A toy brand that sells online wants a construction kit from which a child of eight or older builds a two-wheeled robot with two gripping arms. The robot drives about a table or a smooth floor, notices what stands ahead of it, takes a light thing such as a paper cup from a low stand, and carries it to someone. The child controls it from a phone or a computer.

The kit travels as loose pieces in a parcel. A build that will not go together, or that falls apart in play, comes back as a return. The child builds without tools, takes the robot apart again and uses the same pieces for other builds. Switching off must neither drop the load nor let any part of the robot fall on small fingers. Use is indoors and dry. The cells must stay out of a child's reach unless a tool is used, and the fasteners of their cover must not get lost.

| Target or limit | Value |
|---|---|
| Volume | 20,000 robots a year |
| Load carried between the hands | 50 g |
| Width of things gripped | 20 to 120 mm |
| Fingertip height, lowest reach | 200 mm above the floor or less |
| Driving speed | at least 30 mm/s |
| Size in any pose | 400 high, 300 wide, 380 mm long |
| Mass, ready to run | 1.3 kg at most |
| Supply | household cells, 9 V nominal, 5 W |
| Running time on one set | 2 h |
| Push to make any joint by hand | 50 N at most |
| With the power off | the robot holds its pose and its grip |
| Standards | EN 71-1, EN 62115 |

# The design

**What the load asks of each axis**

The load weighs 0.49 N, so each hand must carry 0.25 N by friction. The low grip height means that the arms must come down, and the cheapest way in parts is to lean the whole upper body. I estimate that body at 0.7 kg, with its centre 80 mm above the hip. At 30° of lean the centre is 40 mm ahead, which takes 0.7 × 9.81 × 0.04 = 0.27 N m. The load, about 200 mm ahead, adds 0.10 N m. The hip therefore needs some 0.37 N m, and must hold it with the power off.

**Standing on two wheels**

Balancing actively would let the robot fall at switch-off, so it rests on fixed supports. A castor would need a swivel and more height. I use a skid bar 55 mm ahead of the axle and two round acetal glides 85 mm behind it. The skid stands 1.5 mm off the floor and the glides 3 mm, so the robot rocks about 2° at most and the wheels keep most of the weight while the body is upright.

Leaning 30° moves the common centre forward by 0.7 × 40 / 1.15 = 24 mm, and the load by another 8 mm. The centre starts close to the axle, so it stays well inside the skid's 55 mm.

**One grid for rods and gears**

The pieces must serve other builds, so the rods' holes follow a 10 mm grid. With module 1 gears of 20, 40 and 80 teeth, the centre distances become 20, 30 and 50 mm, and gears mesh when their axles stand in rod holes that far apart. Rods are 10 mm square with 7.8 mm holes. Screws would need tools, and snap hooks on every rod would wear, so friction pins join the rods. A pin's slit end is 0.08 mm larger than its hole. The common pin enters 4.8 mm at each end, so two can share one hole from opposite sides.

**A body that must not fall**

A servo on the hip axle loses at once: a 20 mm gear motor gives 0.06 N m, a sixth of the need. Spur gears alone could multiply that, but the body could drive them backwards at switch-off. So the servo turns a worm, the worm a 40-tooth idler, and the idler a shaft whose two outer pinions roll round 80-tooth gears fixed to the legs. That is 80:1 in all. With 15 % passed by the worm and 95 % by each spur pair, 0.06 × 80 × 0.15 × 0.95² gives about 0.65 N m; I rate it at 0.63. The body moves at 17°/s.

At the servo's current limit the hip gives 0.85 N m. The single middle pinion then carries about 22 N on its teeth. Over their 4.6 mm of full height that is 22 / (4.6 × 0.32) = 15 MPa, which acetal bears, as it takes about 25 MPa in repeated bending. Each hip gear is locked to its leg by two pins 20 mm apart, which see about 21 N each from this torque. The legs are one rigid moulding each, because a loose knee would undo the worm's hold.

**One servo for two hands**

A servo for each arm could let the hands drift apart. Instead one worm on the centre line lies between two 20-tooth gears and turns them opposite ways, always in step. It also locks the grip.

A rigid arm on each gear would hang the fingertips about 245 mm from a single axle. I use a four-bar: a 70 mm crank, a 60 mm link and an arm with 60 mm between its pivots, so that two pivots share the arm. The cranks swing from 10° to 41°, and the fingertips go from about 145 mm apart to about 2 mm.

The servo gives 0.34 N m at the two cranks together. The weakest grip is on the narrowest things, where a fingertip moves about 220 mm per radian of crank: 0.17 / 0.22 = 0.77 N. Holding 0.25 N per hand then needs a friction coefficient of 0.32. The fingertips are smooth polycarbonate, so this needs a trial, and soft caps if things slip.

**Slow wheels with strength to spare**

Each wheel has a small 9,000 rpm motor, a 39:1 gearbox and a 20:1 worm. That is 11.5 rpm at the motor's full speed; I count on 10.2 rpm with drag, which is 34 mm/s on a 63 mm tyre. At a rated 0.06 N m per wheel, the pair pushes with 2 × 0.06 / 0.0315 = 3.8 N. At full lean with the load the skid carries up to 32 / 55 of 11.3 N, or 6.6 N, and at a friction of 0.3 it drags with 2 N. The tyres then press with only 4.7 N, so they need a friction of 2 / 4.7 = 0.43. Their grip on a smooth floor needs a trial; if they slip, the ABS skid must get acetal glides.

The tyre's middle lies 18.7 mm outside the straight part of the last bearing hole. Half the weight there bends the cross axle to about 5 MPa.

**Cells, electronics and sensing**

For nine volts I use six AA cells, as a single 9 V block holds only about 5 Wh. They sit with the board in a controller on the chest, where they balance the two servos behind. One servo and both wheel motors together would draw 0.55 × 6 + 2 × 0.15 × 6 = 5.1 W, which is over the limit before the electronics take their share. The controller's program therefore runs one servo at a time, and only with the wheels at rest. The cells hold 9 × 2.4 = 21.6 Wh nominal against the 10 Wh needed.

The cell cover has two captive screws. The board carries a radio and a USB socket. Motor and sensor sockets have different keys, so neither takes the other's plug. An ultrasonic module in the head looks ahead. At 310 mm up it may miss low things; if tests show that, it must sit lower. Both servos have encoders; at each start the arms open and the hip leans until they meet stop pins, and counting begins there.

**Materials and moulds**

At 20,000 sets a year, with holes that must grip within hundredths, every plastic piece is injection moulded. Rods, frames and legs are ABS, with 1° of draft and pockets that keep the walls thin; the straight rods and the frames part through the middle of their holes. The kit's pins and axles, and the 20- and 40-tooth gears that sit on those axles, are acetal, which springs and slides. Worms and hip gears are PA6, so that nylon runs on acetal at the worms and at the hip pinions. The see-through shells, hands included, are polycarbonate, and the tyres are TPE. Motors, cells, screws, sockets and the sensor module are bought.

**Building it and routing the leads**

Motor boxes, servos, controller and sensor arrive closed. The child builds the base with its axles, legs and wheels, pegs on the motor boxes, lays in the worms and pushes their axles home. The torso is built on its side, lowered between the legs and pinned to them. Arms, head and controller follow, and the plugs come last.

Five 3 mm leads leave the controller's face. Two pass over the shoulders' front rod, because no gap below it takes them. Each motor case pinches its lead as a strain relief.

**Check against the brief**

- Volume: the processes suit it; the moulds are not costed.
- Load of 50 g: hip torque met, 0.63 against 0.37 N m. Grip on smooth things to be tested.
- Width gripped: met, about 2 to 145 mm.
- Fingertip height: met, 155 to 183 mm at full lean across the gripping range. The robot cannot pick things off the floor.
- Speed: met with the body upright, 34 mm/s; to be tested at full lean.
- Size: met. It is 362 mm high upright, about 245 mm wide with the arms open and at most about 325 mm long, with the body part of the way into its lean.
- Mass: met, about 1.1 kg.
- Supply: met, 9 V. Power: missed with a servo at its current limit and the 3.3 V supply at full load, otherwise to be tested. At rated load one servo and both wheels would take 5.1 W, and with both servos at once the motors would take 8.4 W. With one servo at a time and the wheels at rest they take 0.55 × 6 = 3.3 W at rated load. That leaves 5 − 3.3 = 1.7 W for the electronics, whose draw has to be measured, and the robot must stop to lean or grip. A servo driven to its current limit takes up to 0.73 × 6 = 4.4 W, which leaves only 0.6 W. The 3.3 V supply's full 0.2 A takes at least 0.66 W, so 5 W is exceeded then, and the current limit must be lowered.
- Two hours: to be tested, since alkaline cells give less than their nominal capacity at this current.
- Push by hand: missed by the long pin, and by pieces that go onto several pins or pegs at once. I estimate 40 N for a common pin, but 55 N for a long pin. The controller would take 65 N on four tight pegs, so two diagonal ones are a slip fit with 0.2 mm of play, which halves its push to about 33 N. The long pin must be made less oversize before the moulds are released, by an amount to be found in push and pull trials, since such pins also lock the hip gears to the legs. An ear's two pegs take 2 × 40 = 80 N together, so the fits of such pieces must be eased too. The model doesn't have these changes yet: the long pin and such pieces still have their tight fit.
- Taking apart by hand: not shown. The long pins' collars stand only 0.5 mm proud of the legs, so they need heads that fingers can grip.
- Holding together in play: to be tested over repeated builds.
- Holding with the power off: every driven axis has a worm; to be tested under knocks.
- Standards: to be tested.

Some weak spots stay open. The controller must come off its pegs before the cells can be changed, which the brand has yet to judge. The wheels have no encoders, so straight driving depends on two motors being alike, or on a trim still to be worked out. Each forearm guard hangs from a single cross pin, and a hard knock will turn it; its rod needs a second tie to the arm. The worms pass on only about 15 % of their power, which is the price of axes that hold without brakes.

design.py (build123d, millimetres) builds the pieces and their assembly, and ends with product, the parts list, where each made piece names the folder of its shop programs. Its other words: bodies: what moves as one, the first standing still; joins: how the copies of a body hold; joints: a tree, each at 0 in the pose drawn; stops: copies that meet at the end of a range; loops: pins that close a linkage; couples: gears, screws, belts and cables; rolls: how it runs on the floor; cables: drawn only; order: each copy with the way it comes from, and how far; show: about six seconds of the product at work; along: threaded on before the wire is fixed; yearly: how many are made in a year; spec: the ratings, loads, sizes and flows of such a product; drives: what moves each axis; tools: tool points with their payload; tolerances: datums, sizes and fits that matter, by piece. Part 1 of 4:

FILE: design.py
"""Two-wheeled gripper robot, built from a construction kit of moulded rods, frames, pins and gears."""

import math
from functools import cache

from build123d import *


# ---------------------------------------------------------------- the building system
PITCH = 10  # hole pitch, and the section of every rod
HALF = PITCH / 2
DRAFT = 1
HOLE_D = 7.8  # straight land of every hole
HOLE_MOUTH = 7.94  # the hole flares to each face
STEP_D, STEP_DEPTH = 8.7, 0.6  # in each mouth, for the collar of a pin
HOLE_LAND = 5.6
FLARE = HALF - HOLE_LAND / 2  # from the face to the land
SOCKET_DEPTH = 8.4  # blind hole in the end of a rod
RIB = 1.1  # wall left beside holes and pockets
POCKET_DEPTH, POCKET_DRAFT = 2.8, 2
CRADLE_DEPTH = 2.2  # pocket between a hole and a cross hole
GRIP = 0.08  # the slit end of a pin is this much larger than its hole
PEG_GRIP = 0.05  # likewise what has no slit: a peg, and the band behind the collar of a long pin
PEG_ROOT, PEG_FLOOR = 0.3, 0.6  # radii at the root of a case's peg, within the step of its hole, and at the floor of its core
DIAMOND_LAND, DIAMOND_WIDTH, DIAMOND_BORE = 2.4, 7, 4.6  # the two lands of a relieved peg, its width between them, and its core
PIN_SLOT = 0.5  # the second of two pins stands in a hole this much longer than wide
PIN_BAND, PIN_WAIST = 1.5, 7.76  # the length of that band in the land, and the free shank beyond it
AXLE_GRIP, AXLE_LAND = 0.03, 1.5  # a cross bore pinches the ribs of an axle by so much, over this length
AXLE_SLIP = 0.06  # play of the ribs in a piece that slides on its axle
SHAFT_GRIP = 0.04  # likewise the flatted steel shafts
PIN_D = HOLE_D + GRIP
PIN_BORE = 5.6
COLLAR_D, COLLAR_WIDTH = 8.5, 1
SLIT, SHORT_SLIT, LONG_SLIT = 1.2, 2.2, 5  # width, and depth in the short and the long ends of pins
PIN_ENTRY = 4.8  # a pin goes half way into a hole, so that two can share one
LEAD_IN = 0.4
PIVOT_D = 7.6  # running half of a pivot pin
PIVOT_BEAD, PIVOT_SLIT = 8.4, 8.5  # across its bead, and the depth of its slit
STOP_D, STOP_HEIGHT, STOP_BORE = 4.5, 6, 2
BUTTON_HEAD = (10, 1.5)
PLAY = 0.2  # between the faces of pieces that turn on each other
AXLE_D = 7.6  # across the cross
AXLE_RIB = 2.2
SLEEVE_D, SLEEVE_LENGTH = 10, 10
LOCK_D, LOCK_LENGTH = 11, 10.1
FRAME_PEG = 7
BEND_R = 20  # centre line of the curved rod

MODULE = 1
PRESSURE_ANGLE = 20
BACKLASH = 0.25  # in modules
SMALL_TEETH, MEDIUM_TEETH, LARGE_TEETH = 20, 40, 80
GEAR_WIDTH = PITCH - 2 * PLAY
GEAR_BAND = 4.6  # full-height part of the teeth; the rest is bevelled
GEAR_BEVEL = 3.5
GEAR_WEB = 1.6
GEAR_RIM = 5  # from the tips to the inside of the rim
TOOTH_OFFSET = 0.25  # teeth stand a quarter pitch off the cross, so that gears mesh with their crosses in line
LARGE_BOSS = 10.5
LARGE_HOLES = [(20, 0), (0, 20), (-20, 0), (0, -20), (20, 20), (-20, 20), (-20, -20)]
LARGE_EYES = [(10, 10), (30, 0), (-12, -11)]
LARGE_KNOB = (15, -18)
KNOB_D, KNOB_TOP, KNOB_ROUND = 14, 20, 5
WORM_D, WORM_LENGTH = 22, 29.6
WORM_HUB_PROUD = 0.3  # the thrust is taken on the hub alone, where it costs least torque
WORM_LEAD = math.pi * MODULE
WORM_BACKLASH = 0.05

TYRE_D, TYRE_WIDTH = 63, 28
TYRE_SHOULDER = 4.5
TYRE_GROOVES = [(2.1, 1.2), (6.3, 0.8)]  # to each side of the middle, and width
TYRE_SIPES = 30
RIM_D, RIM_LIP, RIM_WALL = 50, 1.6, 1.8
RIM_SEAT = 23.4  # radius under the tyre
TYRE_STRETCH = 0.7  # the tyre is moulded this much under that radius
SPOKE_PAIRS, SPOKE_SPREAD = 5, 13

LOW = (Align.CENTER, Align.CENTER, Align.MIN)
HIGH = (Align.CENTER, Align.CENTER, Align.MAX)
CUT = Mode.SUBTRACT
X, Y, Z = Vector(1, 0, 0), Vector(0, 1, 0), Vector(0, 0, 1)


def at(x, y, z, x_dir=X, z_dir=Z):
    """A place: the piece's origin, and where its x and z point."""
    return Location(Plane((x, y, z), x_dir, z_dir))


def along(point, way):
    """A place for something round whose z points the given way."""
    return Location(Plane(point, z_dir=way))


def polar(radius, angle):
    return radius * math.cos(math.radians(angle)), radius * math.sin(math.radians(angle))


def lean(height):
    """How far a drafted wall leans over that height."""
    return height * math.tan(math.radians(DRAFT))


SECTION = [(side * (HALF - lean(abs(z))), side * z) for side in (1, -1) for z in (-HALF, 0, HALF)]  # of a rod, drafted from its middle


def turned(*points):
    """A solid turned about z from its (radius, z) corners."""
    with BuildPart() as solid:
        with BuildSketch(Plane.XZ):
            with BuildLine():
                Polyline(*points, close=True)
            make_face()
        revolve(axis=Axis.Z)
    return solid.part


def cone(d, root, tip):
    """A boss or core pin of diameter d at z = root, drafted toward z = tip."""
    return turned((0, root), (d / 2, root), (d / 2 - lean(abs(tip - root)), tip), (0, tip))


def block(width, depth, root, tip, radius=0, draft=DRAFT):
    """A pad or pocket of that size at z = root, drafted toward z = tip."""
    with BuildPart() as solid:
        for z, less in ((root, 0), (tip, abs(tip - root) * math.tan(math.radians(draft)))):
            with BuildSketch(Plane.XY.offset(z)):
                if radius:
                    RectangleRounded(width - 2 * less, depth - 2 * less, radius - less)
                else:
                    Rectangle(width - 2 * less, depth - 2 * less)
        loft(ruled=True)
    return solid.part


def level(edges, z):
    """Those of the edges that lie in the plane at that height."""
    return edges.filter_by(Plane.XY).filter_by_position(Axis.Z, z - 0.01, z + 0.01)


def eased(core, floor, radius):
    """A room or core pin, rounded where it meets its floor."""
    with BuildPart() as solid:
        add(core)
        fillet(level(solid.edges(), floor), radius)
    return solid.part


def footed(d, root, tip, radius):
    """A drafted boss that runs out into its floor at z = root with a radius."""
    way, foot = math.copysign(1, tip - root), d / 2 + radius
    with BuildPart() as boss:
        with BuildSketch(Plane.XZ) as section:
            Polygon((0, root - way * PLAY), (foot, root - way * PLAY), (foot, root), (d / 2, root), (d / 2 - lean(abs(tip - root)), tip), (0, tip), align=None)
            fillet(section.vertices().sort_by_distance((d / 2, root))[0], radius)
        revolve(axis=Axis.Z)
    return boss.part


MOUTH = [(STEP_D / 2, 0), (STEP_D / 2 - 2 * lean(STEP_DEPTH), STEP_DEPTH), (HOLE_MOUTH / 2, STEP_DEPTH), (HOLE_D / 2, FLARE)]  # radius, depth


@cache
def hole():
    """The system's hole through one cell, along z."""
    half = [(0, HALF), *[(r, HALF - depth) for r, depth in MOUTH]]
    return turned(*half, *[(r, -z) for r, z in half[::-1]])


def slotted_hole():
    """The same hole, drawn out along x: it grips a pin across, and lets it find its place along."""
    with BuildPart() as slot:
        for d, z in ((HOLE_D, 0), (HOLE_D, HOLE_LAND / 2), (HOLE_MOUTH, HALF - STEP_DEPTH)):
            with BuildSketch(Plane.XY.offset(z)):
                SlotOverall(d + PIN_SLOT, d)
        loft(ruled=True)
        with BuildSketch(Plane.XY.offset(HALF)):
            SlotOverall(COLLAR_D + PIN_SLOT, STEP_D)
        extrude(amount=-STEP_DEPTH, taper=2 * DRAFT)
        mirror(about=Plane.XY)
    return slot.part


@cache
def socket(depth=SOCKET_DEPTH):
    """The same hole, blind: its mouth at z = 0, its floor below."""
    land = HOLE_D / 2
    return turned((0, 0), *[(r, -below) for r, below in MOUTH], (land, -HALF), (land - 2 * lean(depth - HALF), 0.3 - depth), (0, -depth))


@cache
def peg(length=PIN_ENTRY, grip=PEG_GRIP):
    """A peg that stands on z = 0, before it is cored. It grips in the first half of a hole; a longer one falls away beyond."""
    r = (HOLE_D + grip) / 2
    tip = r - lean(length - PIN_ENTRY)
    beyond = [(tip, length - LEAD_IN)] if length > PIN_ENTRY else []
    return turned((0, 0), (r + lean(FLARE), 0), (r, FLARE), (r, PIN_ENTRY - LEAD_IN), *beyond, (tip - LEAD_IN / 2, length), (0, length))


@cache
def peg_core(length=PIN_ENTRY, floor=0):
    return cone(PIN_BORE, length, floor)


def diamond_peg():
    """A peg that grips on two lands at +y and -y, and is relieved along x, where its round neighbour stands."""
    stud, side, land = peg(), DIAMOND_WIDTH / 2, DIAMOND_LAND / 2
    shoulder = math.sqrt((HOLE_D / 2) ** 2 - land ** 2) + lean(PIN_ENTRY)
    half = [(side, -land), (side, land), (0, shoulder + land * (shoulder - land) / (side - land))]
    with BuildPart() as diamond:
        with BuildSketch():
            Polygon(*half, *[(-x, -y) for x, y in half], align=None)
        extrude(amount=PIN_ENTRY, taper=DRAFT)
        add(stud, mode=Mode.INTERSECT)
    return diamond.part


def case_peg_core(length=PIN_ENTRY, d=PIN_BORE):
    return eased(cone(d, length, 0), 0, PEG_FLOOR)


def peg_roots(part, z, places):
    """The edges along which the pegs at those places meet the face at that height."""
    return level(part.edges(), z).filter_by(lambda edge: any(PIN_BORE / 2 < (edge @ 0.5 - Vector(x, y, z)).length < STEP_D / 2 for x, y in places))


@cache
def cross(across, rib):
    with BuildSketch() as outline:
        Rectangle(across + 1, rib)
        Rectangle(rib, across + 1)
        Circle(across / 2, mode=Mode.INTERSECT)
    return outline.sketch


@cache
def cross_bore(length, grip=AXLE_GRIP):
    """Pinches the ribs of an axle on a short land in its middle, and widens to a lead-in at both mouths."""
    across, rib, taper = AXLE_D + 0.1, AXLE_RIB - grip, max(0.13, lean(length / 2))
    half = [(AXLE_LAND / 2, 0, 0), (length / 2 - LEAD_IN, taper, taper), (length / 2, taper + 0.3, taper + 0.6)]  # z, and how much longer and wider the slots are there
    with BuildPart() as bore:
        for z, longer, wider in [(-z, *more) for z, *more in half[::-1]] + half:
            with BuildSketch(Plane.XY.offset(z)):
                Rectangle(across + longer, rib + wider)
                Rectangle(rib + wider, across + longer)
        loft(ruled=True)
    return bore.part


@cache
def pockets(neighbour):
    """What lightens both faces of a rod between a through hole at the origin and the next cell along x."""
    edge, far = HALF - RIB, 6.7 if neighbour == "Z" else 5.4
    cradle, tube = Pos(5.7, 0) * block(5.4, 2 * edge, HALF, HALF - CRADLE_DEPTH, draft=POCKET_DRAFT), turned((0, HALF), (HALF - 0.05, HALF), (HALF + 0.3, 0), (0, 0))
    with BuildPart() as pocket:
        if neighbour == "Y":
            add(cradle)
            add(tube, mode=CUT)
            with Locations((PITCH, 0, 0)):
                Cylinder(HALF - 0.1, PITCH, rotation=(90, 0, 0), mode=CUT)
        else:
            with BuildSketch(Plane.XY.offset(HALF)):
                Polygon((3.3, edge), (HALF, 1.6), (far, edge), align=None)
            extrude(amount=-POCKET_DEPTH, taper=POCKET_DRAFT)
            mirror(about=Plane.XZ)
        mirror(about=Plane.XY)
    return pocket.part


def row(kinds, y=0):
    """Cells along x, centred. Z: a through hole; Y: a cross hole; E: a socket in the end; K: a cross bore."""
    return {(PITCH * (i - (len(kinds) - 1) / 2), y): kind for i, kind in enumerate(kinds)}


def ring(rail, column):
    """The cells of a frame: two rails along x, and between them a column at each end."""
    span, end = PITCH * (len(column) + 1) / 2, PITCH * (len(rail) - 1) / 2
    return row(rail, span) | row(rail, -span) | {(x, y): kind for (y, _), kind in row(column).items() for x in (-end, end)}


def cell_places(cells, kind):
    return [place for place, other in cells.items() if other == kind]


def rod_nose():
    return turned((0, -HALF), *SECTION[:3], (0, HALF))


def lattice(cells, rounded=False, pegs=()):
    """A rod or frame, parted at z = 0. pegs: (point, way, length, floor of its core)."""
    length, width = (2 * max(place[k] for place in cells) + PITCH for k in (0, 1))
    through, keyed, blind, one_way = hole(), cross_bore(PITCH), socket(), socket(PITCH + 0.5)
    nose = rod_nose()
    reliefs = [(Location((x, y, 0), (0, 0, angle)), pockets(cells[beside] if cells[beside] in "ZY" else "-"))
               for x, y in cell_places(cells, "Z") for angle in (0, 90, 180, 270)
               if (beside := (round(x + polar(PITCH, angle)[0]), round(y + polar(PITCH, angle)[1]))) in cells and (cells[beside] != "Z" or angle < 180)]
    studs = [(along(point, way), peg(size), peg_core(size, floor)) for point, way, size, floor in pegs]
    with BuildPart() as rod:
        if rounded:
            with BuildSketch(Plane.YZ):
                Polygon(*SECTION, align=None)
            extrude(amount=length / 2 - HALF, both=True)
            with Locations((length / 2 - HALF, 0), (HALF - length / 2, 0)):
                add(nose)
        else:
            with BuildSketch():
                Rectangle(length, width)
            extrude(amount=HALF, both=True, taper=DRAFT)
        if width > PITCH:
            with BuildSketch():
                Rectangle(length - 2 * PITCH, width - 2 * PITCH)
            extrude(amount=HALF, both=True, taper=-DRAFT, mode=CUT)
        for place, stud, core in studs:
            add(place * Pos(0, 0, -0.1) * stud)
            add(place * core, mode=CUT)
        add([Pos(x, y) * through for x, y in cell_places(cells, "Z")]
            + [along((x, math.copysign(width / 2, y), 0), (0, y, 0)) * one_way if y else Pos(x, y) * Rot(90, 0, 0) * through for x, y in cell_places(cells, "Y")]
            + [Pos(x, y) * keyed for x, y in cell_places(cells, "K")]
            + [along((math.copysign(length / 2, x), y, 0), (x, 0, 0)) * blind for x, y in cell_places(cells, "E")], mode=CUT)
        add([place * relief for place, relief in reliefs], mode=CUT)
    return rod.part


def dual(count, first):
    """Holes and cross holes in turn, and a socket in each end."""
    return "E" + (first * count)[:count - 2] + "E"


CELLS = {
    "rod_3": row("Z" * 3), "rod_5": row("Z" * 5), "rod_9": row("Z" * 9), "rod_11": row("Z" * 11),
    "round_rod_3": row("Z" * 3), "round_rod_7": row("Z" * 7),
    "dual_rod_3": row(dual(3, "ZY")), "dual_rod_7": row(dual(7, "ZY")), "dual_rod_9": row(dual(9, "ZY")),
    "dual_rod_11": row(dual(11, "ZY")), "dual_rod_15": row(dual(15, "YZ")),
    "cross_rod": row("YZZZY"), "rear_post": row("ZZZE"), "crest_post": row("EZ"),
    "crank": row("ZKZZZZZZZ"), "forearm_rod": row("YZZYZ"),
    "square_frame": ring("EZZZZ", "ZZZ"), "long_frame": ring("E" + "Z" * 13 + "E", "ZZZ"), "dual_frame": ring("EYZYZYZYZYZYZ", "ZZZ"),
}
PEGS = {
    "square_frame": [((25, y, 0), X, FRAME_PEG, 0.4) for y in (-20, 20)],
    "dual_frame": [((65, y, 0), X, FRAME_PEG, 0.4) for y in (-20, 20)],
    "rear_post": [((x, HALF, 0), Y, PIN_ENTRY, 0.4) for x in (-15, 5)],
    "forearm_rod": [((25, 0, 0), X, 2 * PIN_ENTRY, 0.4)],
}


@cache
def kit_rod(name):
    return lattice(CELLS[name], name.startswith("round"), PEGS.get(name, ()))


def make_rod_3():
    return kit_rod("rod_3")


def make_rod_5():
    return kit_rod("rod_5")


def make_rod_9():
    return kit_rod("rod_9")


def make_rod_11():
    return kit_rod("rod_11")


def make_round_rod_3():
    return kit_rod("round_rod_3")


def make_round_rod_7():
    return kit_rod("round_rod_7")


def make_dual_rod_3():
    return kit_rod("dual_rod_3")


def make_dual_rod_7():
    return kit_rod("dual_rod_7")


def make_dual_rod_9():
    return kit_rod("dual_rod_9")


def make_dual_rod_11():
    return kit_rod("dual_rod_11")


def make_dual_rod_15():
    return kit_rod("dual_rod_15")


def make_cross_rod():
    return kit_rod("cross_rod")


def make_rear_post():
    return kit_rod("rear_post")


def make_crest_post():
    return kit_rod("crest_post")


def make_crank():
    return kit_rod("crank")


def make_forearm_rod():
    return kit_rod("forearm_rod")


def make_square_frame():
    return kit_rod("square_frame")


def make_long_frame():
    return kit_rod("long_frame")


def make_dual_frame():
    return kit_rod("dual_frame")


CURVE_ENDS = [((*polar(BEND_R, side * 45), 0), Vector(*polar(1, side * 135), 0)) for side in (-1, 1)]
CURVE_HOLE = polar(BEND_R, -28)


def make_curved_rod():
    """A quarter circle about z, halved by the x axis, with a peg at each end, a hole in its back and one through its side."""
    stud, blind, through, floor = peg(), socket(), hole(), HALF - POCKET_DEPTH
    tube = turned((0, HALF), (HALF - 0.15, HALF), (HALF + 0.1, 0), (0, 0))
    relief = cone(2.8, HALF, -0.01)  # cores the pegs
    inner, outer = BEND_R - HALF + RIB, BEND_R + HALF - RIB
    with BuildPart() as recess:
        with BuildSketch(Plane.XZ.rotated((0, 0, -37))):
            Polygon((inner, HALF), (outer, HALF), (outer - 0.1, floor), (inner + 0.1, floor), align=None)
        revolve(axis=Axis.Z, revolution_arc=74)
        Cylinder(HALF - 0.05, 4 * BEND_R, rotation=(0, 90, 0), mode=CUT)
        with Locations(CURVE_HOLE):
            add(tube, mode=CUT)
        mirror(about=Plane.XY)
    with BuildPart() as rod:
        with BuildSketch(Plane.XZ.rotated((0, 0, -50))):
            Polygon(*[(BEND_R + r, z) for r, z in SECTION], align=None)
        revolve(axis=Axis.Z, revolution_arc=100)
        with BuildSketch():
            Polygon((0, 0), (2 * BEND_R, -2 * BEND_R), (2 * BEND_R, 2 * BEND_R), align=None)
        extrude(amount=HALF + 1, both=True, taper=DRAFT, mode=Mode.INTERSECT)
        add(recess.part, mode=CUT)
        add([along((BEND_R + HALF + 0.05, 0, 0), X) * blind, Pos(*CURVE_HOLE) * through], mode=CUT)
        for point, way in CURVE_ENDS:
            add(along(point, way) * Pos(0, 0, -0.1) * stud)
            with Locations(Vector(point) + way * 1.6):
                add([relief, Rot(180, 0, 0) * relief], mode=CUT)
    return rod.part


CONVERTER_PLATE, CONVERTER_BOSS = 2, 7


def make_converter():
    """A plate on z = 0 that ties two neighbouring holes, with a hollow boss on its face."""
    stud, core = peg(), peg_core(PIN_ENTRY, 0)
    boss, bore = cone(PIN_D, CONVERTER_PLATE, CONVERTER_BOSS), cone(PIN_BORE, CONVERTER_BOSS, CONVERTER_PLATE)
    with BuildPart() as converter:
        with BuildSketch():
            SlotOverall(2 * PITCH, PITCH)
        extrude(amount=CONVERTER_PLATE)
        add(boss)
        add(bore, mode=CUT)
        with Locations(*[along((x, 0, 0), -Z) for x in (-HALF, HALF)]):
            add(stud)
            add(core, mode=CUT)
    return converter.part


# ---------------------------------------------------------------- pins and axles
def shank(length, collar=COLLAR_WIDTH / 2):
    """(radius, distance) along one end of a pin, from its collar to the bore at its tip. A long one bears on a narrow band and on its slit end, and is free between."""
    r, band, waist = PIN_D / 2, (HOLE_D + PEG_GRIP) / 2, PIN_WAIST / 2
    long_root = [(band, collar), (band, FLARE + PIN_BAND), (waist, FLARE + PIN_BAND + LEAD_IN), (waist, length - LONG_SLIT), (r, length - LONG_SLIT + 1)]
    root = [(r + 0.03, collar), (r, FLARE)] if length < HALF else long_root
    sides = [*root, (r, length - LEAD_IN), (r - LEAD_IN / 2, length)] if length > collar else []
    return [(COLLAR_D / 2, collar), *sides, (PIN_BORE / 2, length)]


def below(profile):
    """The same profile under z = 0, from its tip upward."""
    return [(r, -z) for r, z in profile[::-1]]


def slit(end, depth):
    """Along y, in the end of a tube at z = end."""
    return Pos(0, 0, end) * block(SLIT, PITCH, 0, -math.copysign(depth, end))


def pin(low, high):
    """A tube along z with its collar at z = 0; it is slit at each end that goes into a hole."""
    tube = turned((PIN_BORE / 2 - lean(max(high, -low)), 0), *below(shank(-low)), *shank(high))
    slits = [slit(end, SHORT_SLIT if abs(end) < HALF else LONG_SLIT) for end in (low, high) if abs(end) > COLLAR_WIDTH]
    with BuildPart() as body:
        add(tube)
        add(slits, mode=CUT)
    return body.part


def make_anchor_pin():
    return pin(-PIN_ENTRY, PIN_ENTRY)


def make_connector_pin():
    return pin(-PIN_ENTRY - HALF, PIN_ENTRY + HALF)


def make_short_pin():
    """Pushed in from outside until its collar seats."""
    return pin(-2 * PIN_ENTRY, COLLAR_WIDTH / 2)


def make_long_pin():
    return pin(-2 * PIN_ENTRY - PITCH, COLLAR_WIDTH / 2)


def make_pivot_pin():
    """Pressed in below z = 0 until its collar seats. The piece above snaps over the bead of the slit journal, and turns on the collar."""
    r, bead, length = PIVOT_D / 2, PIVOT_BEAD / 2, 2 * PIN_ENTRY
    collar, neck = STEP_DEPTH + PLAY / 2, PLAY + PITCH - STEP_DEPTH
    top = neck + 3 * LEAD_IN
    tube = turned((PIN_BORE / 2 - lean(PITCH), 0), *below(shank(length, STEP_DEPTH)), (COLLAR_D / 2, collar), (r, collar),
                  (r, neck), (bead, neck + LEAD_IN), (bead, neck + LEAD_IN + 0.1), (r, top), (PIN_BORE / 2, top))
    slits = [slit(-length, LONG_SLIT), slit(top, PIVOT_SLIT)]
    with BuildPart() as pivot:
        add(tube)
        with BuildSketch(Plane.XY.offset(neck)):  # the bead dies away toward the slit, so that it closes to a circle
            Circle(HALF)
            SlotOverall(PIVOT_BEAD + 0.1, PIVOT_D + 0.1, mode=CUT)
        extrude(amount=top - neck, mode=CUT)
        add(slits, mode=CUT)
    return pivot.part


def make_stop_pin():
    """Seats flush in a hole below z = 0; its stub ends the travel of an axis."""
    length, stub = 2 * PIN_ENTRY, STOP_D / 2
    tube = turned((STOP_BORE / 2 - lean(STOP_HEIGHT), -WALL), (PIN_BORE / 2 - lean(length), -WALL), *below(shank(length, STEP_DEPTH)), (COLLAR_D / 2, 0), (stub, 0),
                  (stub, STOP_HEIGHT - LEAD_IN), (stub - LEAD_IN, STOP_HEIGHT), (STOP_BORE / 2, STOP_HEIGHT))
    cut = slit(-length, LONG_SLIT)
    with BuildPart() as stop:
        add(tube)
        add(cut, mode=CUT)
    return stop.part


def make_hand_pin():
    """It has no slit, and fills flare and land of the hand's eye above z = 0 and of the arm's socket below, so that it bears the moment of the grip."""
    def side(grip, *tip):
        return [(COLLAR_D / 2, COLLAR_WIDTH / 2), ((HOLE_MOUTH + grip) / 2, COLLAR_WIDTH / 2), ((HOLE_D + grip) / 2, FLARE), *tip, (PIN_BORE / 2, tip[-1][1])]

    r, length = (HOLE_D + PEG_GRIP) / 2, SOCKET_DEPTH - 2 * LEAD_IN
    tip = r - 2 * lean(length - HALF)
    in_arm = side(PEG_GRIP, (r, HALF), (tip, length - LEAD_IN), (tip - LEAD_IN / 2, length))
    in_eye = side(GRIP, (PIN_D / 2, LUG - LEAD_IN), (PIN_D / 2 - LEAD_IN / 2, LUG))
    return turned((PIN_BORE / 2 - lean(length), 0), *below(in_arm), *in_eye)


GLIDE_D, GLIDE_HEIGHT = 10.4, 8.5


def make_glide():
    """A round foot that is pushed onto a peg; its mouth is at z = 0."""
    body, bore = cone(GLIDE_D, 0, -GLIDE_HEIGHT), socket(PIN_ENTRY + 1.2)
    with BuildPart() as glide:
        add(body)
        fillet(glide.edges().sort_by(Axis.Z)[0], 3.5)
        add(bore, mode=CUT)
    return glide.part


def make_button_pin():
    stud, core = peg(), peg_core()
    with BuildPart() as button:
        Cylinder(BUTTON_HEAD[0] / 2, BUTTON_HEAD[1], align=HIGH)
        add(stud)
        add(core, mode=CUT)
    return button.part


def cross_shaft(root, tip):
    """A length of axle along z, with a lead-in at both ends."""
    section, r = cross(AXLE_D, AXLE_RIB), AXLE_D / 2
    ends = turned((0, root), (r - LEAD_IN, root), (r + LEAD_IN, root + 2 * LEAD_IN), (r + LEAD_IN, tip - 2 * LEAD_IN), (r - LEAD_IN, tip), (0, tip))
    with BuildPart() as shaft:
        extrude(Pos(0, 0, root) * section, tip - root, dir=Z)
        add(ends, mode=Mode.INTERSECT)
    return shaft.part


SHORT_AXLE, LONG_AXLE = 70, 100


def make_short_axle():
    return cross_shaft(-SHORT_AXLE / 2, SHORT_AXLE / 2)


def make_long_axle():
    return cross_shaft(-LONG_AXLE / 2, LONG_AXLE / 2)


def make_sleeve():
    end, bore = SLEEVE_LENGTH / 2, HOLE_D / 2
    return turned((bore, 0), (bore + lean(end), -end), (SLEEVE_D / 2 - lean(end), -end), (SLEEVE_D / 2, 0), (SLEEVE_D / 2 - lean(end), end), (bore + lean(end), end))


def make_axle_lock():
    half, bore = cone(LOCK_D, 0, LOCK_LENGTH / 2), cross_bore(LOCK_LENGTH)
    with BuildPart() as lock:
        add(half)
        mirror(about=Plane.XY)
        add(bore, mode=CUT)
    return lock.part


# ---------------------------------------------------------------- gears
def tip_radius(teeth, module=MODULE, shift=0):
    return module * (teeth / 2 + 1 + shift) - (0.15 * module if shift > 0 else 0)


def tooth_outline(teeth, module=MODULE, shift=0):
    """An involute wheel; each flank is an arc through three points of the involute."""
    pressure = math.radians(PRESSURE_ANGLE)
    pitch_r, tip = module * teeth / 2, tip_radius(teeth, module, shift)
    base, root = pitch_r * math.cos(pressure), pitch_r + module * (shift - 1.25)
    thick = module * (math.pi / 2 + 2 * shift * math.tan(pressure) - BACKLASH / 2)

    def half_angle(r):
        roll = math.acos(min(base / r, 1))
        return math.degrees(thick / (2 * pitch_r) + math.tan(pressure) - pressure - math.tan(roll) + roll)

    start = max(root, base - 0.3 * module)
    flank = [(r, half_angle(r)) for r in (start, (start + tip) / 2, tip)]
    edges = []
    for k in range(teeth):
        middle, following = ((k + step + TOOTH_OFFSET) * 360 / teeth for step in (0, 1))
        rising, falling = ([polar(r, middle + side * a) for r, a in flank] for side in (-1, 1))
        gap = [falling[0], polar(root, middle + flank[0][1]), polar(root, following - flank[0][1]), polar(start, following - flank[0][1])]
        gap = gap if start > root else gap[::3]
        edges += [Edge.make_three_point_arc(*rising), Edge.make_line(rising[2], falling[2]), Edge.make_three_point_arc(*falling[::-1])]
        edges += [Edge.make_line(a, b) for a, b in zip(gap, gap[1:])]
    return Face(Wire(edges))


def gear_blank(teeth):
    """Teeth from z = 0 up, bevelled toward the face."""
    tip, outline = tip_radius(teeth), tooth_outline(teeth)
    slope = GEAR_BEVEL / (GEAR_WIDTH - GEAR_BAND)
    bevel = turned((tip + slope, GEAR_BAND - 1), (tip + slope, GEAR_WIDTH + 1), (tip - GEAR_BEVEL - slope, GEAR_WIDTH + 1))
    with BuildPart() as blank:
        extrude(outline, GEAR_WIDTH, dir=Z)
        add(bevel, mode=CUT)
    return blank.part


GEAR_PARTING = LARGE_BOSS - HALF  # middle of the web, and of the pin holes
HUB_R = 5.4
GROOVE_R, GROOVE_DEPTH = 7.4, 6.5  # cores the back of a small gear


def make_small_gear():
    blank, bore = gear_blank(SMALL_TEETH), cross_bore(GEAR_WIDTH)
    groove = turned((HUB_R - 0.2, 0), (GROOVE_R, 0), (GROOVE_R - 0.3, GROOVE_DEPTH), (HUB_R + 0.1, GROOVE_DEPTH))
    with BuildPart() as gear:
        add(blank)
        add(groove, mode=CUT)
        add(Pos(0, 0, GEAR_WIDTH / 2) * bore, mode=CUT)
    return gear.part


def spoked_gear(teeth, holes, boss_top, hub_top):
    """Rim, web and hub, with a boss round each pin hole."""
    blank, through, bore = gear_blank(teeth), hole(), cross_bore(hub_top)
    inside, under, over = tip_radius(teeth) - GEAR_RIM, GEAR_PARTING - GEAR_WEB / 2, GEAR_PARTING + GEAR_WEB / 2
    dishes = [turned((0, face), (inside + 0.2, face), (inside, floor), (0, floor)) for face, floor in ((0, under), (GEAR_WIDTH, over))]
    boss = turned((0, 0.5), (HALF, 0.5), (HALF + 0.1, GEAR_PARTING), (HALF, boss_top), (0, boss_top))
    hub = turned((0, 0), (HUB_R - 0.1, 0), (HUB_R, GEAR_PARTING), (HUB_R - 0.1, hub_top), (0, hub_top))
    with BuildPart() as gear:
        add(blank)
        add(dishes, mode=CUT)
        add(hub)
        with Locations(*holes):
            add(boss)
        with Locations(*[(x, y, GEAR_PARTING) for x, y in holes]):
            add(through, mode=CUT)
        add(Pos(0, 0, hub_top / 2) * bore, mode=CUT)
    return gear.part


def make_medium_gear():
    return spoked_gear(MEDIUM_TEETH, [polar(PITCH, angle) for angle in (45, 135, 225, 315)], GEAR_WIDTH, GEAR_WIDTH)


LARGE_HUB = 7.5


def make_large_gear():
    wheel, over = spoked_gear(LARGE_TEETH, LARGE_HOLES, LARGE_BOSS, LARGE_HUB), GEAR_PARTING + GEAR_WEB / 2
    knob, inside = cone(KNOB_D, over, KNOB_TOP), cone(KNOB_D - 3, over - GEAR_WEB, KNOB_TOP - 2)
    with BuildPart() as knob_core:
        add(inside)
        fillet(knob_core.edges().sort_by(Axis.Z)[-1], KNOB_ROUND - 2)
    with BuildPart() as gear:
        add(wheel)
        with Locations(*[(x, y, over) for x, y in LARGE_EYES]):
            Cylinder(3, 2.4, align=LOW)
            Cylinder(1.7, PITCH, mode=CUT)
        with Locations(LARGE_KNOB):
            add(knob)
        fillet(gear.edges().group_by(Axis.Z)[-1], KNOB_ROUND)
        with Locations(LARGE_KNOB):
            add(knob_core.part, mode=CUT)
    return gear.part


def make_worm():
    """One start, right hand, along z; on its +x side a groove lies at z = 0. It slides on its axle, and so leaves its thrust to the frame."""
    tip, end = WORM_D / 2, WORM_LENGTH / 2
    root, slope = tip - 2.25 * MODULE, math.tan(math.radians(PRESSURE_ANGLE))
    half_gap = lambda r: (WORM_LEAD / 2 + WORM_BACKLASH) / 2 + (r - tip + MODULE) * slope
    bore = cross_bore(WORM_LENGTH, -AXLE_SLIP)
    hollow = turned((HUB_R - 0.3, end), (7.4, end), (7, 1), (HUB_R + 0.1, 1))
    with BuildPart() as groove:
        with BuildLine():
            Helix(WORM_LEAD, WORM_LEAD, root, center=(0, 0, 0))
        with BuildSketch(Plane.XZ):
            Polygon((root, -half_gap(root)), (tip + 0.2, -half_gap(tip + 0.2)), (tip + 0.2, half_gap(tip + 0.2)), (root, half_gap(root)), align=None)
        sweep(is_frenet=True)
    with BuildPart() as worm:
        Cylinder(tip, WORM_LENGTH - 2 * WORM_HUB_PROUD, rotation=(0, 0, 100))
        chamfer(worm.edges().filter_by(GeomType.CIRCLE), 2)
        Cylinder(HUB_R + 0.3, WORM_LENGTH)
        for turn in range(-6, 6):
            add(Pos(0, 0, turn * WORM_LEAD) * groove.part, mode=CUT)
        add([hollow, Rot(180, 0, 0) * hollow, bore], mode=CUT)
    return worm.part


# ---------------------------------------------------------------- wheels
RIM_PARTING = TYRE_WIDTH - RIM_LIP
RIM_HUB, RIM_BOSS = 10, 2.3  # the boss on its back keeps the wheel off the frames
RIM_KEYS, KEY_D, KEY_R = 4, 3, RIM_SEAT - 0.3  # round ribs on the seat drive the tyre


def make_rim():
    """A deep dish along z, open to the outside, with paired spokes at its back. The tyre is stretched between its two lips."""
    inside, lip = RIM_SEAT - RIM_WALL, RIM_D / 2
    barrel = turned((inside - lean(TYRE_WIDTH), 0), (lip, 0), (lip, RIM_LIP), (RIM_SEAT, RIM_LIP), (RIM_SEAT, RIM_PARTING), (lip, RIM_PARTING), (lip, TYRE_WIDTH), (inside, TYRE_WIDTH))
    sweep_line = turned((0, 0), (inside + 0.5, 0), (inside + 0.5, 23), (inside - 1.2, 21), (17.5, 14), (13, 10.5), (6, 9), (0, 9))
    rib, hub, boss, bore = block(inside - 3, 2.2, 0, 23), cone(13, 0, RIM_HUB), cone(LOCK_D, 0, -RIM_BOSS), cross_bore(RIM_HUB + RIM_BOSS)
    with BuildPart() as key:
        with Locations((KEY_R, 0, TYRE_WIDTH / 2)):
            Cylinder(KEY_D / 2, TYRE_WIDTH - RIM_LIP)
        Cylinder(RIM_SEAT - RIM_WALL / 2, TYRE_WIDTH, align=LOW, mode=CUT)
    with BuildPart() as rim:
        with PolarLocations(0, SPOKE_PAIRS):
            with Locations(*[Pos(4.2, 0) * Rot(0, 0, side * SPOKE_SPREAD) * Pos(inside / 2 - 1.5, side * 1.2) for side in (1, -1)]):
                add(rib)
        add(sweep_line, mode=Mode.INTERSECT)
        add([barrel, hub, boss])
        with PolarLocations(0, RIM_KEYS):
            add(key.part)
        add(Pos(0, 0, (RIM_HUB - RIM_BOSS) / 2) * bore, mode=CUT)
    return rim.part


TYRE_BAND = 8  # the grooved middle of the tread reaches so far to each side


def make_tyre():
    """Along z like the rim, whose lips it takes in a step at each side."""
    r, middle, seat, step = TYRE_D / 2, TYRE_WIDTH / 2, RIM_SEAT - TYRE_STRETCH, RIM_D / 2 + 0.1
    width = middle - RIM_LIP
    half = [(seat, 0), (seat + lean(width), width), (step, width), (step, middle - 0.3), (r - 0.3, middle - 0.3), (r, TYRE_BAND)]
    keyway = turned((0, -middle), (KEY_D / 2 + lean(middle), -middle), (KEY_D / 2, 0), (KEY_D / 2 + lean(middle), middle), (0, middle))
    with BuildPart() as tyre:
        with BuildSketch(Plane.XZ) as section:
            Polygon(*[(x, middle - z) for x, z in half], *[(x, middle + z) for x, z in half[:0:-1]], align=None)
            fillet(section.vertices().filter_by(lambda v: abs(v.X - r + 0.3) < 0.01), TYRE_SHOULDER)
            for offset, groove in TYRE_GROOVES:
                with Locations((r, middle - offset), (r, middle + offset)):
                    Rectangle(1.6, groove, mode=CUT)
        revolve(axis=Axis.Z)
        with Locations((0, 0, middle - TYRE_BAND - 4), (0, 0, middle + TYRE_BAND + 4)):
            with PolarLocations(r, TYRE_SIPES):
                Box(2, 0.8, 6, mode=CUT)
        with Locations((0, 0, middle)):
            with PolarLocations(KEY_R, RIM_KEYS):
                add(keyway, mode=CUT)
    return tyre.part


# ---------------------------------------------------------------- legs
AXLE_Z = 3 * PITCH  # heights are counted from the underside of the skids
RIDE = TYRE_D / 2 - AXLE_Z  # the front skid stands this far off the floor and the glides twice as far, so that the wheels keep their load; it rocks onto one or the other
HIP_Y, HIP_Z = 10, 160
SIDE_X = 70  # outer columns of the base frames
FOOT = (SIDE_X, 0, 50)
KNEE = (60, -26, 96)
THIGH_TOP = (51, HIP_Y - PITCH, HIP_Z - 2 * PITCH)
KNEE_D, KNEE_LENGTH = 11, 16
STRUT = 9.2  # measured along y
ANKLE_Y = -5
# rows (x, y, z) along the middle of the leg
LEG_LINE = [(FOOT[0], ANKLE_Y, FOOT[2] + HALF - 0.5), (FOOT[0], ANKLE_Y - 0.3, FOOT[2] + HALF), (KNEE[0], KNEE[1] + 3, KNEE[2] - KNEE_D / 2), KNEE,
            (KNEE[0], KNEE[1] + 3, KNEE[2] + KNEE_D / 2), (THIGH_TOP[0], -2.5, THIGH_TOP[2] - HALF), (THIGH_TOP[0], -2.2, THIGH_TOP[2] - HALF + 0.5)]


def leg_head():
    """A rounded rod of three holes. The front one locates the hip gear; the rear one is a slot toward it, whose flanks take the torso's moment."""
    rod, nose, slot = kit_rod("round_rod_3"), rod_nose(), slotted_hole()
    with BuildPart() as head:
        add(rod)
        with BuildSketch(Plane.YZ.offset(PITCH)):  # the end follows the slot, and keeps its wall
            Polygon(*SECTION, align=None)
        extrude(amount=PIN_SLOT / 2)
        add(Pos(PITCH + PIN_SLOT / 2, 0) * nose)
        add(Pos(PITCH, 0) * slot, mode=CUT)
    return head.part


def leg():
    """The left leg where it stands: a foot between the base frames, two grooved struts, a rigid knee and a three-hole head."""
    foot, head = kit_rod("dual_rod_3"), leg_head()
    barrel = turned((HOLE_D / 2 - lean(8), 0), (HOLE_D / 2, -KNEE_LENGTH / 2), (KNEE_D / 2 - lean(8), -KNEE_LENGTH / 2), (KNEE_D / 2 + 0.1, 0), (KNEE_D / 2 - lean(8), KNEE_LENGTH / 2), (HOLE_D / 2, KNEE_LENGTH / 2))
    wide, narrow = STRUT / 2, STRUT / 2 - 2 * lean(HALF)
    between = lambda a, b, share: Vector(a) + (Vector(b) - Vector(a)) * share
    grooves = []
    for a, b in (LEG_LINE[1:3], LEG_LINE[4:6]):
        for side in (1, -1):
            with BuildPart() as groove:
                for share in (0.06, 0.94):
                    with BuildSketch(Plane(between(a, b, share) + X * side * HALF)):
                        Rectangle(2 * POCKET_DEPTH, STRUT - 3)
                loft(ruled=True)
            grooves.append(groove.part)
    with BuildPart() as limb:
        for point in LEG_LINE:
            with BuildSketch(Plane(point)):
                Polygon((0, -wide), (HALF - 0.1, -narrow), (HALF - 0.1, narrow), (0, wide), (0.1 - HALF, narrow), (0.1 - HALF, -narrow), align=None)
        loft(ruled=True)
        add(grooves, mode=CUT)
        with Locations(along(KNEE, X)):
            Cylinder(KNEE_D / 2 - 1, KNEE_LENGTH, mode=CUT)
            add(barrel)
        add([at(*FOOT, Y, X) * foot, at(*THIGH_TOP, Y, X) * head])
    return limb.part


def make_left_leg():
    return leg()


def make_right_leg():
    return mirror(leg(), Plane.YZ)


# ---------------------------------------------------------------- blue shells
# Each is a curved sheet, moulded along z: the (x, z) line of its inner face runs along y, and is trimmed to an (x, y) outline.
SHELL_WALL, PANEL_STEP = 1.6, 0.4  # the panels stand so far proud of the sheet, and run out at its edges
SHELL_DRAFT = 0.003  # of half the outline's size, for each mm of height
LUG, LUG_TOP = 5, 9  # thickness of an eye, and how far it reaches up into its shell
HAND_LINE = [(-2, 4.3), (18, 2), (36, -3.5), (56, -15), (84, -39)]
HAND_OUTLINE = [(0.4, -15.2), (55, -15), (80, -15.5), (80, 15.5), (55, 15), (0.4, 15.2)]
HAND_PANELS = [[(36, -20), (52, -20), (52, 20), (36, 20)]]
HAND_EYES = 9
FINGERS = [(73, -10), (73, 10)]
FINGER_COLLAR, FINGER_TIP = -35.5, -39.5
CREST_LINE = [(-2, 4.3), (15, 4), (30, 0.5), (45, -6.5), (62, -17)]
CREST_OUTLINE = [(0.4, -16), (26, -16), (42, -15), (48, -12), (59, -10), (59, 10), (48, 12), (42, 15), (26, 16), (0.4, 16)]
CREST_SCALES = [[(14, 8), (34, 8), (38, 20), (14, 20)], [(42, 7), (64, 6), (64, 20), (40, 20)]]
CREST_PANELS = [[(x, side * y) for x, y in scale[::side]] for scale in CREST_SCALES for side in (1, -1)]
EAR_LINE = [(-24, 35.4), (-5, 36.2), (10, 38.5), (22, 39.5), (38, 38)]
EAR_OUTLINE = [(-21, 124), (0, 120), (24, 118), (35, 118), (35, 168), (24, 172), (14, 180), (7, 189), (0, 200), (-10, 176), (-17, 150)]
EAR_PANELS = [[(-2.5, 115), (15, 115), (15, 185), (11, 185), (4.5, 167), (-1, 144)], [(17, 135), (21, 138), (32, 173), (17, 180)]]
EAR_BARS = (130, 160)
EAR_STUBS = [(-2, 183), (-13, 134)]
EAR_BLEND = 0.6  # radius where its bosses and their bores meet the sheet
HEAD_BAR_Y, HEAD_BAR_END = 20, 35
GUARD_LINE = [(-34, 16), (-20, 16), (-8, 14.8), (2, 11.2), (12, 6.6), (23, 1.5)]
GUARD_OUTLINE = [(-30, 70), (-30, 18), (-15, 15), (2, 0), (8, 10), (12.5, 22), (16, 35), (18.5, 52), (20, 70), (0, 70)]
GUARD_PANELS = [[(-33, 73), (-33, 12), (-22.5, 12), (-13, 48), (-11.5, 73)], [(3.5, 73), (-2, 41), (-12.5, 9), (2, -4), (23, 12), (23, 73)]]
GUARD_EYES = (30, 60)
GUARD_STUB = (13, 55)
WING_LINE = [(-7, 0), (2, 8.6), (11, 15)]
WING_OUTLINE = [(-5.5, -25), (9.5, -25), (9.5, 25), (-5.5, 25)]
WING_PEGS = 15
WING_TABS, WING_TAB = [(7.2, y) for y in (-23.5, 23.5)], (3.6, 2, 5)  # width, thickness, and the height that it hangs down to


def under_line(line, lift=0):
    """All that lies below a shell's inner face, or below a face that much further out."""
    ways = [Vector(b[0] - a[0], b[1] - a[1]).normalized() for a, b in zip([line[0], *line], [*line[1:], line[-1]])]
    points = [(x - lift * way.Y, z + lift * way.X) for (x, z), way in zip(line, ways)]
    (x0, z0), (x1, z1) = points[0], points[-1]
    with BuildPart() as room:
        with BuildSketch(Plane.XZ):
            with BuildLine():
                Spline(*points)
                Polyline((x1, z1), (x1 + 50, z1), (x1 + 50, -150), (x0 - 50, -150), (x0 - 50, z0), (x0, z0))
            make_face()
        extrude(amount=300, both=True)
    return room.part


def sheet(line, outline, panels):
    low, high = min(z for _, z in line) - 1, max(z for _, z in line) + 4
    middle = [sum(point[k] for point in outline) / len(outline) for k in (0, 1)]
    raised, top, bottom = (under_line(line, lift) for lift in (SHELL_WALL + PANEL_STEP, SHELL_WALL, 0))
    with BuildPart() as between_panels:
        with Locations((*middle, (low + high) / 2)):
            Box(110, 110, high - low + 2)
        add(top, mode=CUT)
        for panel in panels:
            with BuildSketch():
                Polygon(*panel, align=None)
            extrude(amount=100, both=True, mode=CUT)
    with BuildPart() as plate:
        for z in (low, high):
            size = 1 - SHELL_DRAFT * (z - (low + high) / 2) / 2
            with BuildSketch(Plane.XY.offset(z)):
                Polygon(*[(middle[0] + (x - middle[0]) * size, middle[1] + (y - middle[1]) * size) for x, y in outline], align=None)
        loft(ruled=True)
        add(raised, mode=Mode.INTERSECT)
        add(between_panels.part, mode=CUT)
        add(bottom, mode=CUT)
    return plate.part


def eye():
    """A lug that hangs from a shell, its pin hole along x from the mouth at x = 0."""
    bore, stem = socket(LUG + 1), block(LUG, PITCH + 2 * lean(LUG_TOP + HALF), LUG_TOP, -HALF)
    with BuildPart() as lug:
        Cylinder(HALF, 3 * LUG, rotation=(0, 90, 0))
        Box(3 * LUG, 2 * PITCH, LUG_TOP, align=LOW)
        add(Pos(LUG / 2, 0) * stem, mode=Mode.INTERSECT)
        add(along((0, 0, 0), -X) * bore, mode=CUT)
    return lug.part


def stem(top, seat, pegged=False):
    """A hollow boss that hangs from a shell down to z = seat, with or without a peg on its end."""
    outer, stud = cone(9.4 if pegged else PIN_D + 0.3, top, seat), peg()
    bore = cone(PIN_BORE, seat - PIN_ENTRY * pegged, top)
    with BuildPart() as boss:
        add(outer)
        if pegged:
            add(along((0, 0, seat), -Z) * stud)
        add(bore, mode=CUT)
    return boss.part


def shell(line, outline, panels, fittings):
    """The sheet with its raised panels, and what hangs from its inside."""
    plate, reach = sheet(line, outline, panels), under_line(line, SHELL_WALL / 2)
    with BuildPart() as cover:
        add(fittings)
        add(reach, mode=Mode.INTERSECT)
        add(plate)
    return cover.part


def make_hand():
    finger = turned((0, -15), (HALF, -15), (HALF - 0.35, FINGER_COLLAR), (PIN_D / 2, FINGER_COLLAR), (PIN_D / 2 - 0.1, FINGER_TIP), (0, FINGER_TIP))
    lug, core = eye(), cone(PIN_BORE + 0.8, -15, FINGER_TIP + SHELL_WALL)
    cover = shell(HAND_LINE, HAND_OUTLINE, HAND_PANELS, [Pos(0, y) * lug for y in (-HAND_EYES, HAND_EYES)] + [Pos(*place) * finger for place in FINGERS])
    with BuildPart() as hand:
        add(cover)
        with Locations(*FINGERS):
            add(core, mode=CUT)
    return hand.part


def make_crest():
    lug = eye()
    return shell(CREST_LINE, CREST_OUTLINE, CREST_PANELS, [Pos(0, y) * lug for y in (-PITCH, PITCH)])


def make_left_ear():
    mount, stub = stem(44, HEAD_BAR_END, True), stem(44, 30)
    cover = shell(EAR_LINE, EAR_OUTLINE, EAR_PANELS, [Pos(HEAD_BAR_Y, y) * mount for y in EAR_BARS] + [Pos(*place) * stub for place in EAR_STUBS])
    with BuildPart() as ear:
        add(cover)
        inner_face = ear.faces().filter_by(lambda face: face.inner_wires() and face.normal_at().Z < 0).sort_by(SortBy.AREA)[-1]
        floors = ear.faces().filter_by(lambda face: face.geom_type == inner_face.geom_type and face.normal_at().Z < 0 and face != inner_face)
        fillet([edge for edges in (*inner_face.inner_wires(), *floors) for edge in edges.edges()], EAR_BLEND)
    return ear.part


def make_right_ear():
    return mirror(make_left_ear(), Plane.XY)


def make_left_guard():
    lug, stub = eye(), stem(12, -1)
    return shell(GUARD_LINE, GUARD_OUTLINE, GUARD_PANELS, [Pos(-3 * PITCH, y, PITCH) * lug for y in GUARD_EYES] + [Pos(*GUARD_STUB) * stub])


def make_right_guard():
    return mirror(make_left_guard(), Plane.XY)


def make_wing():
    mount, tab = stem(16, 0, True), block(*WING_TAB[:2], 16, WING_TAB[2])
    return shell(WING_LINE, WING_OUTLINE, [], [Pos(0, y) * mount for y in (-WING_PEGS, WING_PEGS)] + [Pos(*place) * tab for place in WING_TABS])


# ---------------------------------------------------------------- screws
TAPPING_D, TAPPING_HEAD = 2.2, (4.2, 1.8)
PILOT_D, CLEAR_D, BOSS_D, COUNTERBORE_D = 1.75, 2.5, 4.5, 4.7
WALL = 1.5
BLEND = WALL / 2  # radius where the walls and bosses of a case meet its floor
UPRIGHT_BLEND, RIB_ROUND = 1.2, 0.3  # where they meet each other, and on the edges of ribs and pads
LEAD_D = 3
LEAD_GRIP = 2.6  # each case pinches its lead to this, as a strain relief


def pan_screw(d, length, head, point):
    (head_d, high), r = head, d / 2
    body = turned((0, -length), (r - point / 2, -length), (r, point - length), (r, 0), (head_d / 2, 0), (head_d / 2, high / 2), (head_d / 3, high), (0, high))
    with BuildPart() as screw:
        add(body)
        with Locations((0, 0, high)):
            Box(2.2, 0.5, high, mode=CUT)
            Box(0.5, 2.2, high, mode=CUT)
    return screw.part


def make_short_screw():
    return pan_screw(TAPPING_D, 9.5, TAPPING_HEAD, 1.76)


def make_long_screw():
    return pan_screw(TAPPING_D, 22, TAPPING_HEAD, 1.76)


def make_motor_screw():
    return pan_screw(2, 4, (4, 1.6), 0.24)


def make_cover_screw():
    return pan_screw(2, COVER_SCREW, (4, 1.6), 0.24)


def make_cover_nut():
    with BuildPart() as nut:
        with BuildSketch():
            Rectangle(NUT_FLATS, NUT_FLATS)
            Circle(1, mode=CUT)
        extrude(amount=NUT_HEIGHT)
    return nut.part


def make_screw_keeper():
    return turned((1, 0), (KEEPER_D / 2, 0), (KEEPER_D / 2, KEEPER_THICKNESS), (1, KEEPER_THICKNESS))


def corners(outline, inside):
    """The sharp vertices of a room's outline: its inside corners, or the edges of what juts into it."""
    def found(vertex):
        point = Vector(vertex)
        first, second = (edge % 0 if (edge @ 0 - point).length < 0.001 else -(edge % 1) for edge in outline.edges() if edge.distance_to(point) < 0.001)
        return first.get_angle(second) < 179 and outline.face().is_inside(point + (first + second).normalized() * 0.05) == inside

    return outline.vertices().filter_by(found)


def hollow(outline, mouth, floor, blend=BLEND, corner=UPRIGHT_BLEND):
    """The room of a case: its outline at z = mouth with the corners rounded, drafted toward z = floor and blended into it."""
    with BuildPart() as room:
        with BuildSketch(Plane.XY.offset(mouth)) as section:
            add(outline)
            for inside, radius in ((True, corner), (False, RIB_ROUND)):
                if vertices := corners(section, inside):
                    fillet(vertices, radius)
        extrude(amount=floor - mouth)
        draft(room.faces().sort_by(Axis.Z)[1:-1], Plane.XY.offset(mouth), math.copysign(DRAFT, floor - mouth))
        if blend:
            fillet(level(room.edges(), floor), blend)
    return room.part


def pilot(mouth, floor):
    """The hole for a screw that forms its own thread."""
    return turned((0, mouth), (PILOT_D / 2 + 0.03, mouth), (PILOT_D / 2 + 0.03 - 0.75 * lean(abs(floor - mouth)), floor), (0, floor))


# ---------------------------------------------------------------- wheel motor box: the output's axis is z, the front face z = 0
BOX_SIZE, BOX_RADIUS = (50, 30), 3
BOX_INSIDE = [size - 2 * WALL for size in BOX_SIZE]
BOX_MIDDLE = 10
BOX_PLATE, BOX_SEAM, BOX_BACK = -12, -19, -30
BOX_SCREWS = [(BOX_MIDDLE + x, y) for x in (-20.5, 20.5) for y in (-10.5, 10.5)]
BOX_FRONT_PEGS = ROUND_PEG, DIAMOND_PEG = [(-10, 0), (30, 0)]  # the one beside the output locates the box; the far one only keeps it from turning

BOX_BACK_PEGS = [(30, 0), (0, 10), (0, -10)]
BOX_SCREW_SEAT = BOX_BACK + 2.2
BOX_LEAD_X = 25.5
FINE_MODULE, FINE_SHIFT = 0.4, 0.3
PINION_TEETH, CLUSTER_TEETH, OUTPUT_TEETH = 12, 36, 52  # 39 to 1
FINE_WIDTH, FINE_GAP = 2.5, 1  # wheels that pass over each other keep this gap, more than both can float
CLUSTER_LENGTH = 2 * FINE_WIDTH + FINE_GAP
CLUSTER_STEP = FINE_MODULE * (PINION_TEETH + CLUSTER_TEETH) / 2
GEAR_PIN_D, GEAR_PIN_LENGTH = 1.5, 12
OUTPUT_HUB, OUTPUT_SOCKET, OUTPUT_SPIGOT = 10, 10.2, 4
OUTPUT_FACE = -2.1
GEAR_PIN_GRIP = 0.02  # in the plate
PIN_PLAY, CLUSTER_PLAY, OUTPUT_PLAY = 0.08, 0.06, 0.1  # on the diameter; together they open a mesh by 0.12, which leaves a contact ratio of 1.15
FINE_LEAD = 0.3
DOWEL_D, DOWEL_HEIGHT = 4.3, 1.2  # the gear pins locate the plate in the front, and rings round two of the screws keep it from turning
DOWEL_PLAY, DOWEL_SLOT = 0.08, 0.5  # each ring stands in a slot this much wider and longer, which points at the gear pins
TONGUE = (1.2, 3, 1.5)  # thickness, width and reach of the ribs that locate the back in the front
TONGUE_RIB, TONGUE_Y = (1.6, 3.4), 5.2  # depth and width of the rib under each tongue, and its place on an end wall
MOTOR_D, MOTOR_LENGTH, MOTOR_SHAFT, MOTOR_BOSS = 24.4, 12.3, 2, 6  # flat can motor, size 300
MOTOR_AT = (20, 0)
MOTOR_SCREWS, MOTOR_TURN = 8.5, 110


def apex(a, to_a, b, to_b):
    """The point at these distances from a and b, on the right of the way from a to b."""
    a, way = Vector(*a), Vector(*b) - Vector(*a)
    run = (to_a ** 2 - to_b ** 2 + way.length ** 2) / (2 * way.length)
    point = a + way.normalized() * run + way.normalized().cross(Z) * math.sqrt(to_a ** 2 - run ** 2)
    return point.X, point.Y


SECOND_CLUSTER = polar(FINE_MODULE * (PINION_TEETH + OUTPUT_TEETH) / 2, 20)
FIRST_CLUSTER = apex(SECOND_CLUSTER, CLUSTER_STEP, MOTOR_AT, CLUSTER_STEP)
SECOND_CLUSTER_Z = OUTPUT_FACE - CLUSTER_LENGTH
FIRST_CLUSTER_Z = SECOND_CLUSTER_Z - FINE_WIDTH - FINE_GAP
MOTOR_SCREW_PLACES = [(MOTOR_AT[0] + x, y) for x, y in (polar(MOTOR_SCREWS, MOTOR_TURN), polar(-MOTOR_SCREWS, MOTOR_TURN))]
PLATE_BACK = BOX_PLATE - WALL
GEAR_PINS = [(*SECOND_CLUSTER, PLATE_BACK + WALL / 2), (*FIRST_CLUSTER, PLATE_BACK)]  # their back ends: on a floor in the plate, and on the motor's can
DOWELS = BOX_SCREWS[::3]


def led_in(d, mouth, floor, lead=FINE_LEAD):
    """A straight hole with a chamfer at its mouth."""
    return turned((0, mouth), (d / 2 + lead, mouth), (d / 2, mouth + math.copysign(lead, floor - mouth)), (d / 2, floor), (0, floor))


def box_room(shelf, floor, boss_d, ribs=()):
    """The inside of a half, less its ribs. From the shelf down to the floor a screw boss fills each corner."""
    def outline(less, bosses):
        with BuildSketch() as inside:
            with Locations((BOX_MIDDLE, 0)):
                RectangleRounded(*(size - 2 * less for size in BOX_INSIDE), BOX_RADIUS - WALL - less)
            for rib in ribs:
                with Locations(rib):
                    Rectangle(2 * (TONGUE_RIB[0] + less), TONGUE_RIB[1] + 2 * less, mode=CUT)
            for x, y in bosses:
                with Locations((x, y)):
                    Circle(boss_d / 2, mode=CUT)
                    with Locations((math.copysign(HALF / 2, x - BOX_MIDDLE), math.copysign(HALF / 2, y))):
                        Rectangle(HALF, HALF, mode=CUT)
                if ribs:  # the rib on the end wall runs into the boss
                    with Locations((BOX_MIDDLE + math.copysign(BOX_INSIDE[0] / 2, x - BOX_MIDDLE), (y + math.copysign(TONGUE_Y, y)) / 2)):
                        Rectangle(2 * (TONGUE_RIB[0] + less), abs(y) - TONGUE_Y, mode=CUT)
        return inside.sketch

    less = lean(abs(shelf - BOX_SEAM))
    return [hollow(outline(0, ()), BOX_SEAM, shelf, blend=0), hollow(outline(less, BOX_SCREWS), shelf, floor, corner=UPRIGHT_BLEND - less)]


def make_box_front():
    body, room, screw_hole = block(*BOX_SIZE, BOX_SEAM, 0, BOX_RADIUS), box_room(BOX_PLATE, -WALL, BOSS_D + 2), pilot(BOX_PLATE, -3)
    studs = [Pos(*ROUND_PEG) * peg(), Pos(*DIAMOND_PEG) * diamond_peg()]
    cores = [Pos(*ROUND_PEG) * case_peg_core(), Pos(*DIAMOND_PEG) * case_peg_core(d=DIAMOND_BORE)]
    first_face, face = FIRST_CLUSTER_Z + CLUSTER_LENGTH + PLAY, OUTPUT_FACE + PLAY
    seats = [Pos(*FIRST_CLUSTER) * footed(3.9, -WALL, first_face, BLEND), Pos(*SECOND_CLUSTER) * cone(3.9, -1, face)]
    thrust = cone(OUTPUT_HUB + 3, -1, face)
    seat, floor = DOWEL_D + DOWEL_PLAY, BOX_PLATE + DOWEL_HEIGHT + PLAY
    with BuildPart() as slot:
        for z, wider in ((BOX_PLATE, 2 * PLAY), (BOX_PLATE + PLAY, 0), (floor, 0)):
            with BuildSketch(Plane((0, 0, z), Vector(DOWELS[1]) - Vector(DOWELS[0]), Z)):
                SlotOverall(seat + wider + DOWEL_SLOT, seat + wider)
        loft(ruled=True)
    bores = [led_in(OUTPUT_HUB + OUTPUT_PLAY, face, 0), *(Pos(*place) * slot.part for place in DOWELS),
             *(Pos(x, y) * led_in(GEAR_PIN_D + PIN_PLAY, mouth, z + GEAR_PIN_LENGTH + 0.05) for (x, y, z), mouth in zip(GEAR_PINS, (face, first_face)))]
    with BuildPart() as front:
        add(Pos(BOX_MIDDLE, 0) * body)
        add(room, mode=CUT)
        add([thrust, *seats, *studs])
        fillet(peg_roots(front, 0, BOX_FRONT_PEGS), PEG_ROOT)
        with Locations(*BOX_SCREWS):
            add(screw_hole, mode=CUT)
        add(bores + cores, mode=CUT)
        with Locations((BOX_LEAD_X, 0, BOX_SEAM)):  # the lead leaves at the top or the bottom, as the box is turned
            Cylinder(LEAD_GRIP / 2, 2 * BOX_SIZE[1], rotation=(90, 0, 0), mode=CUT)
    return front.part
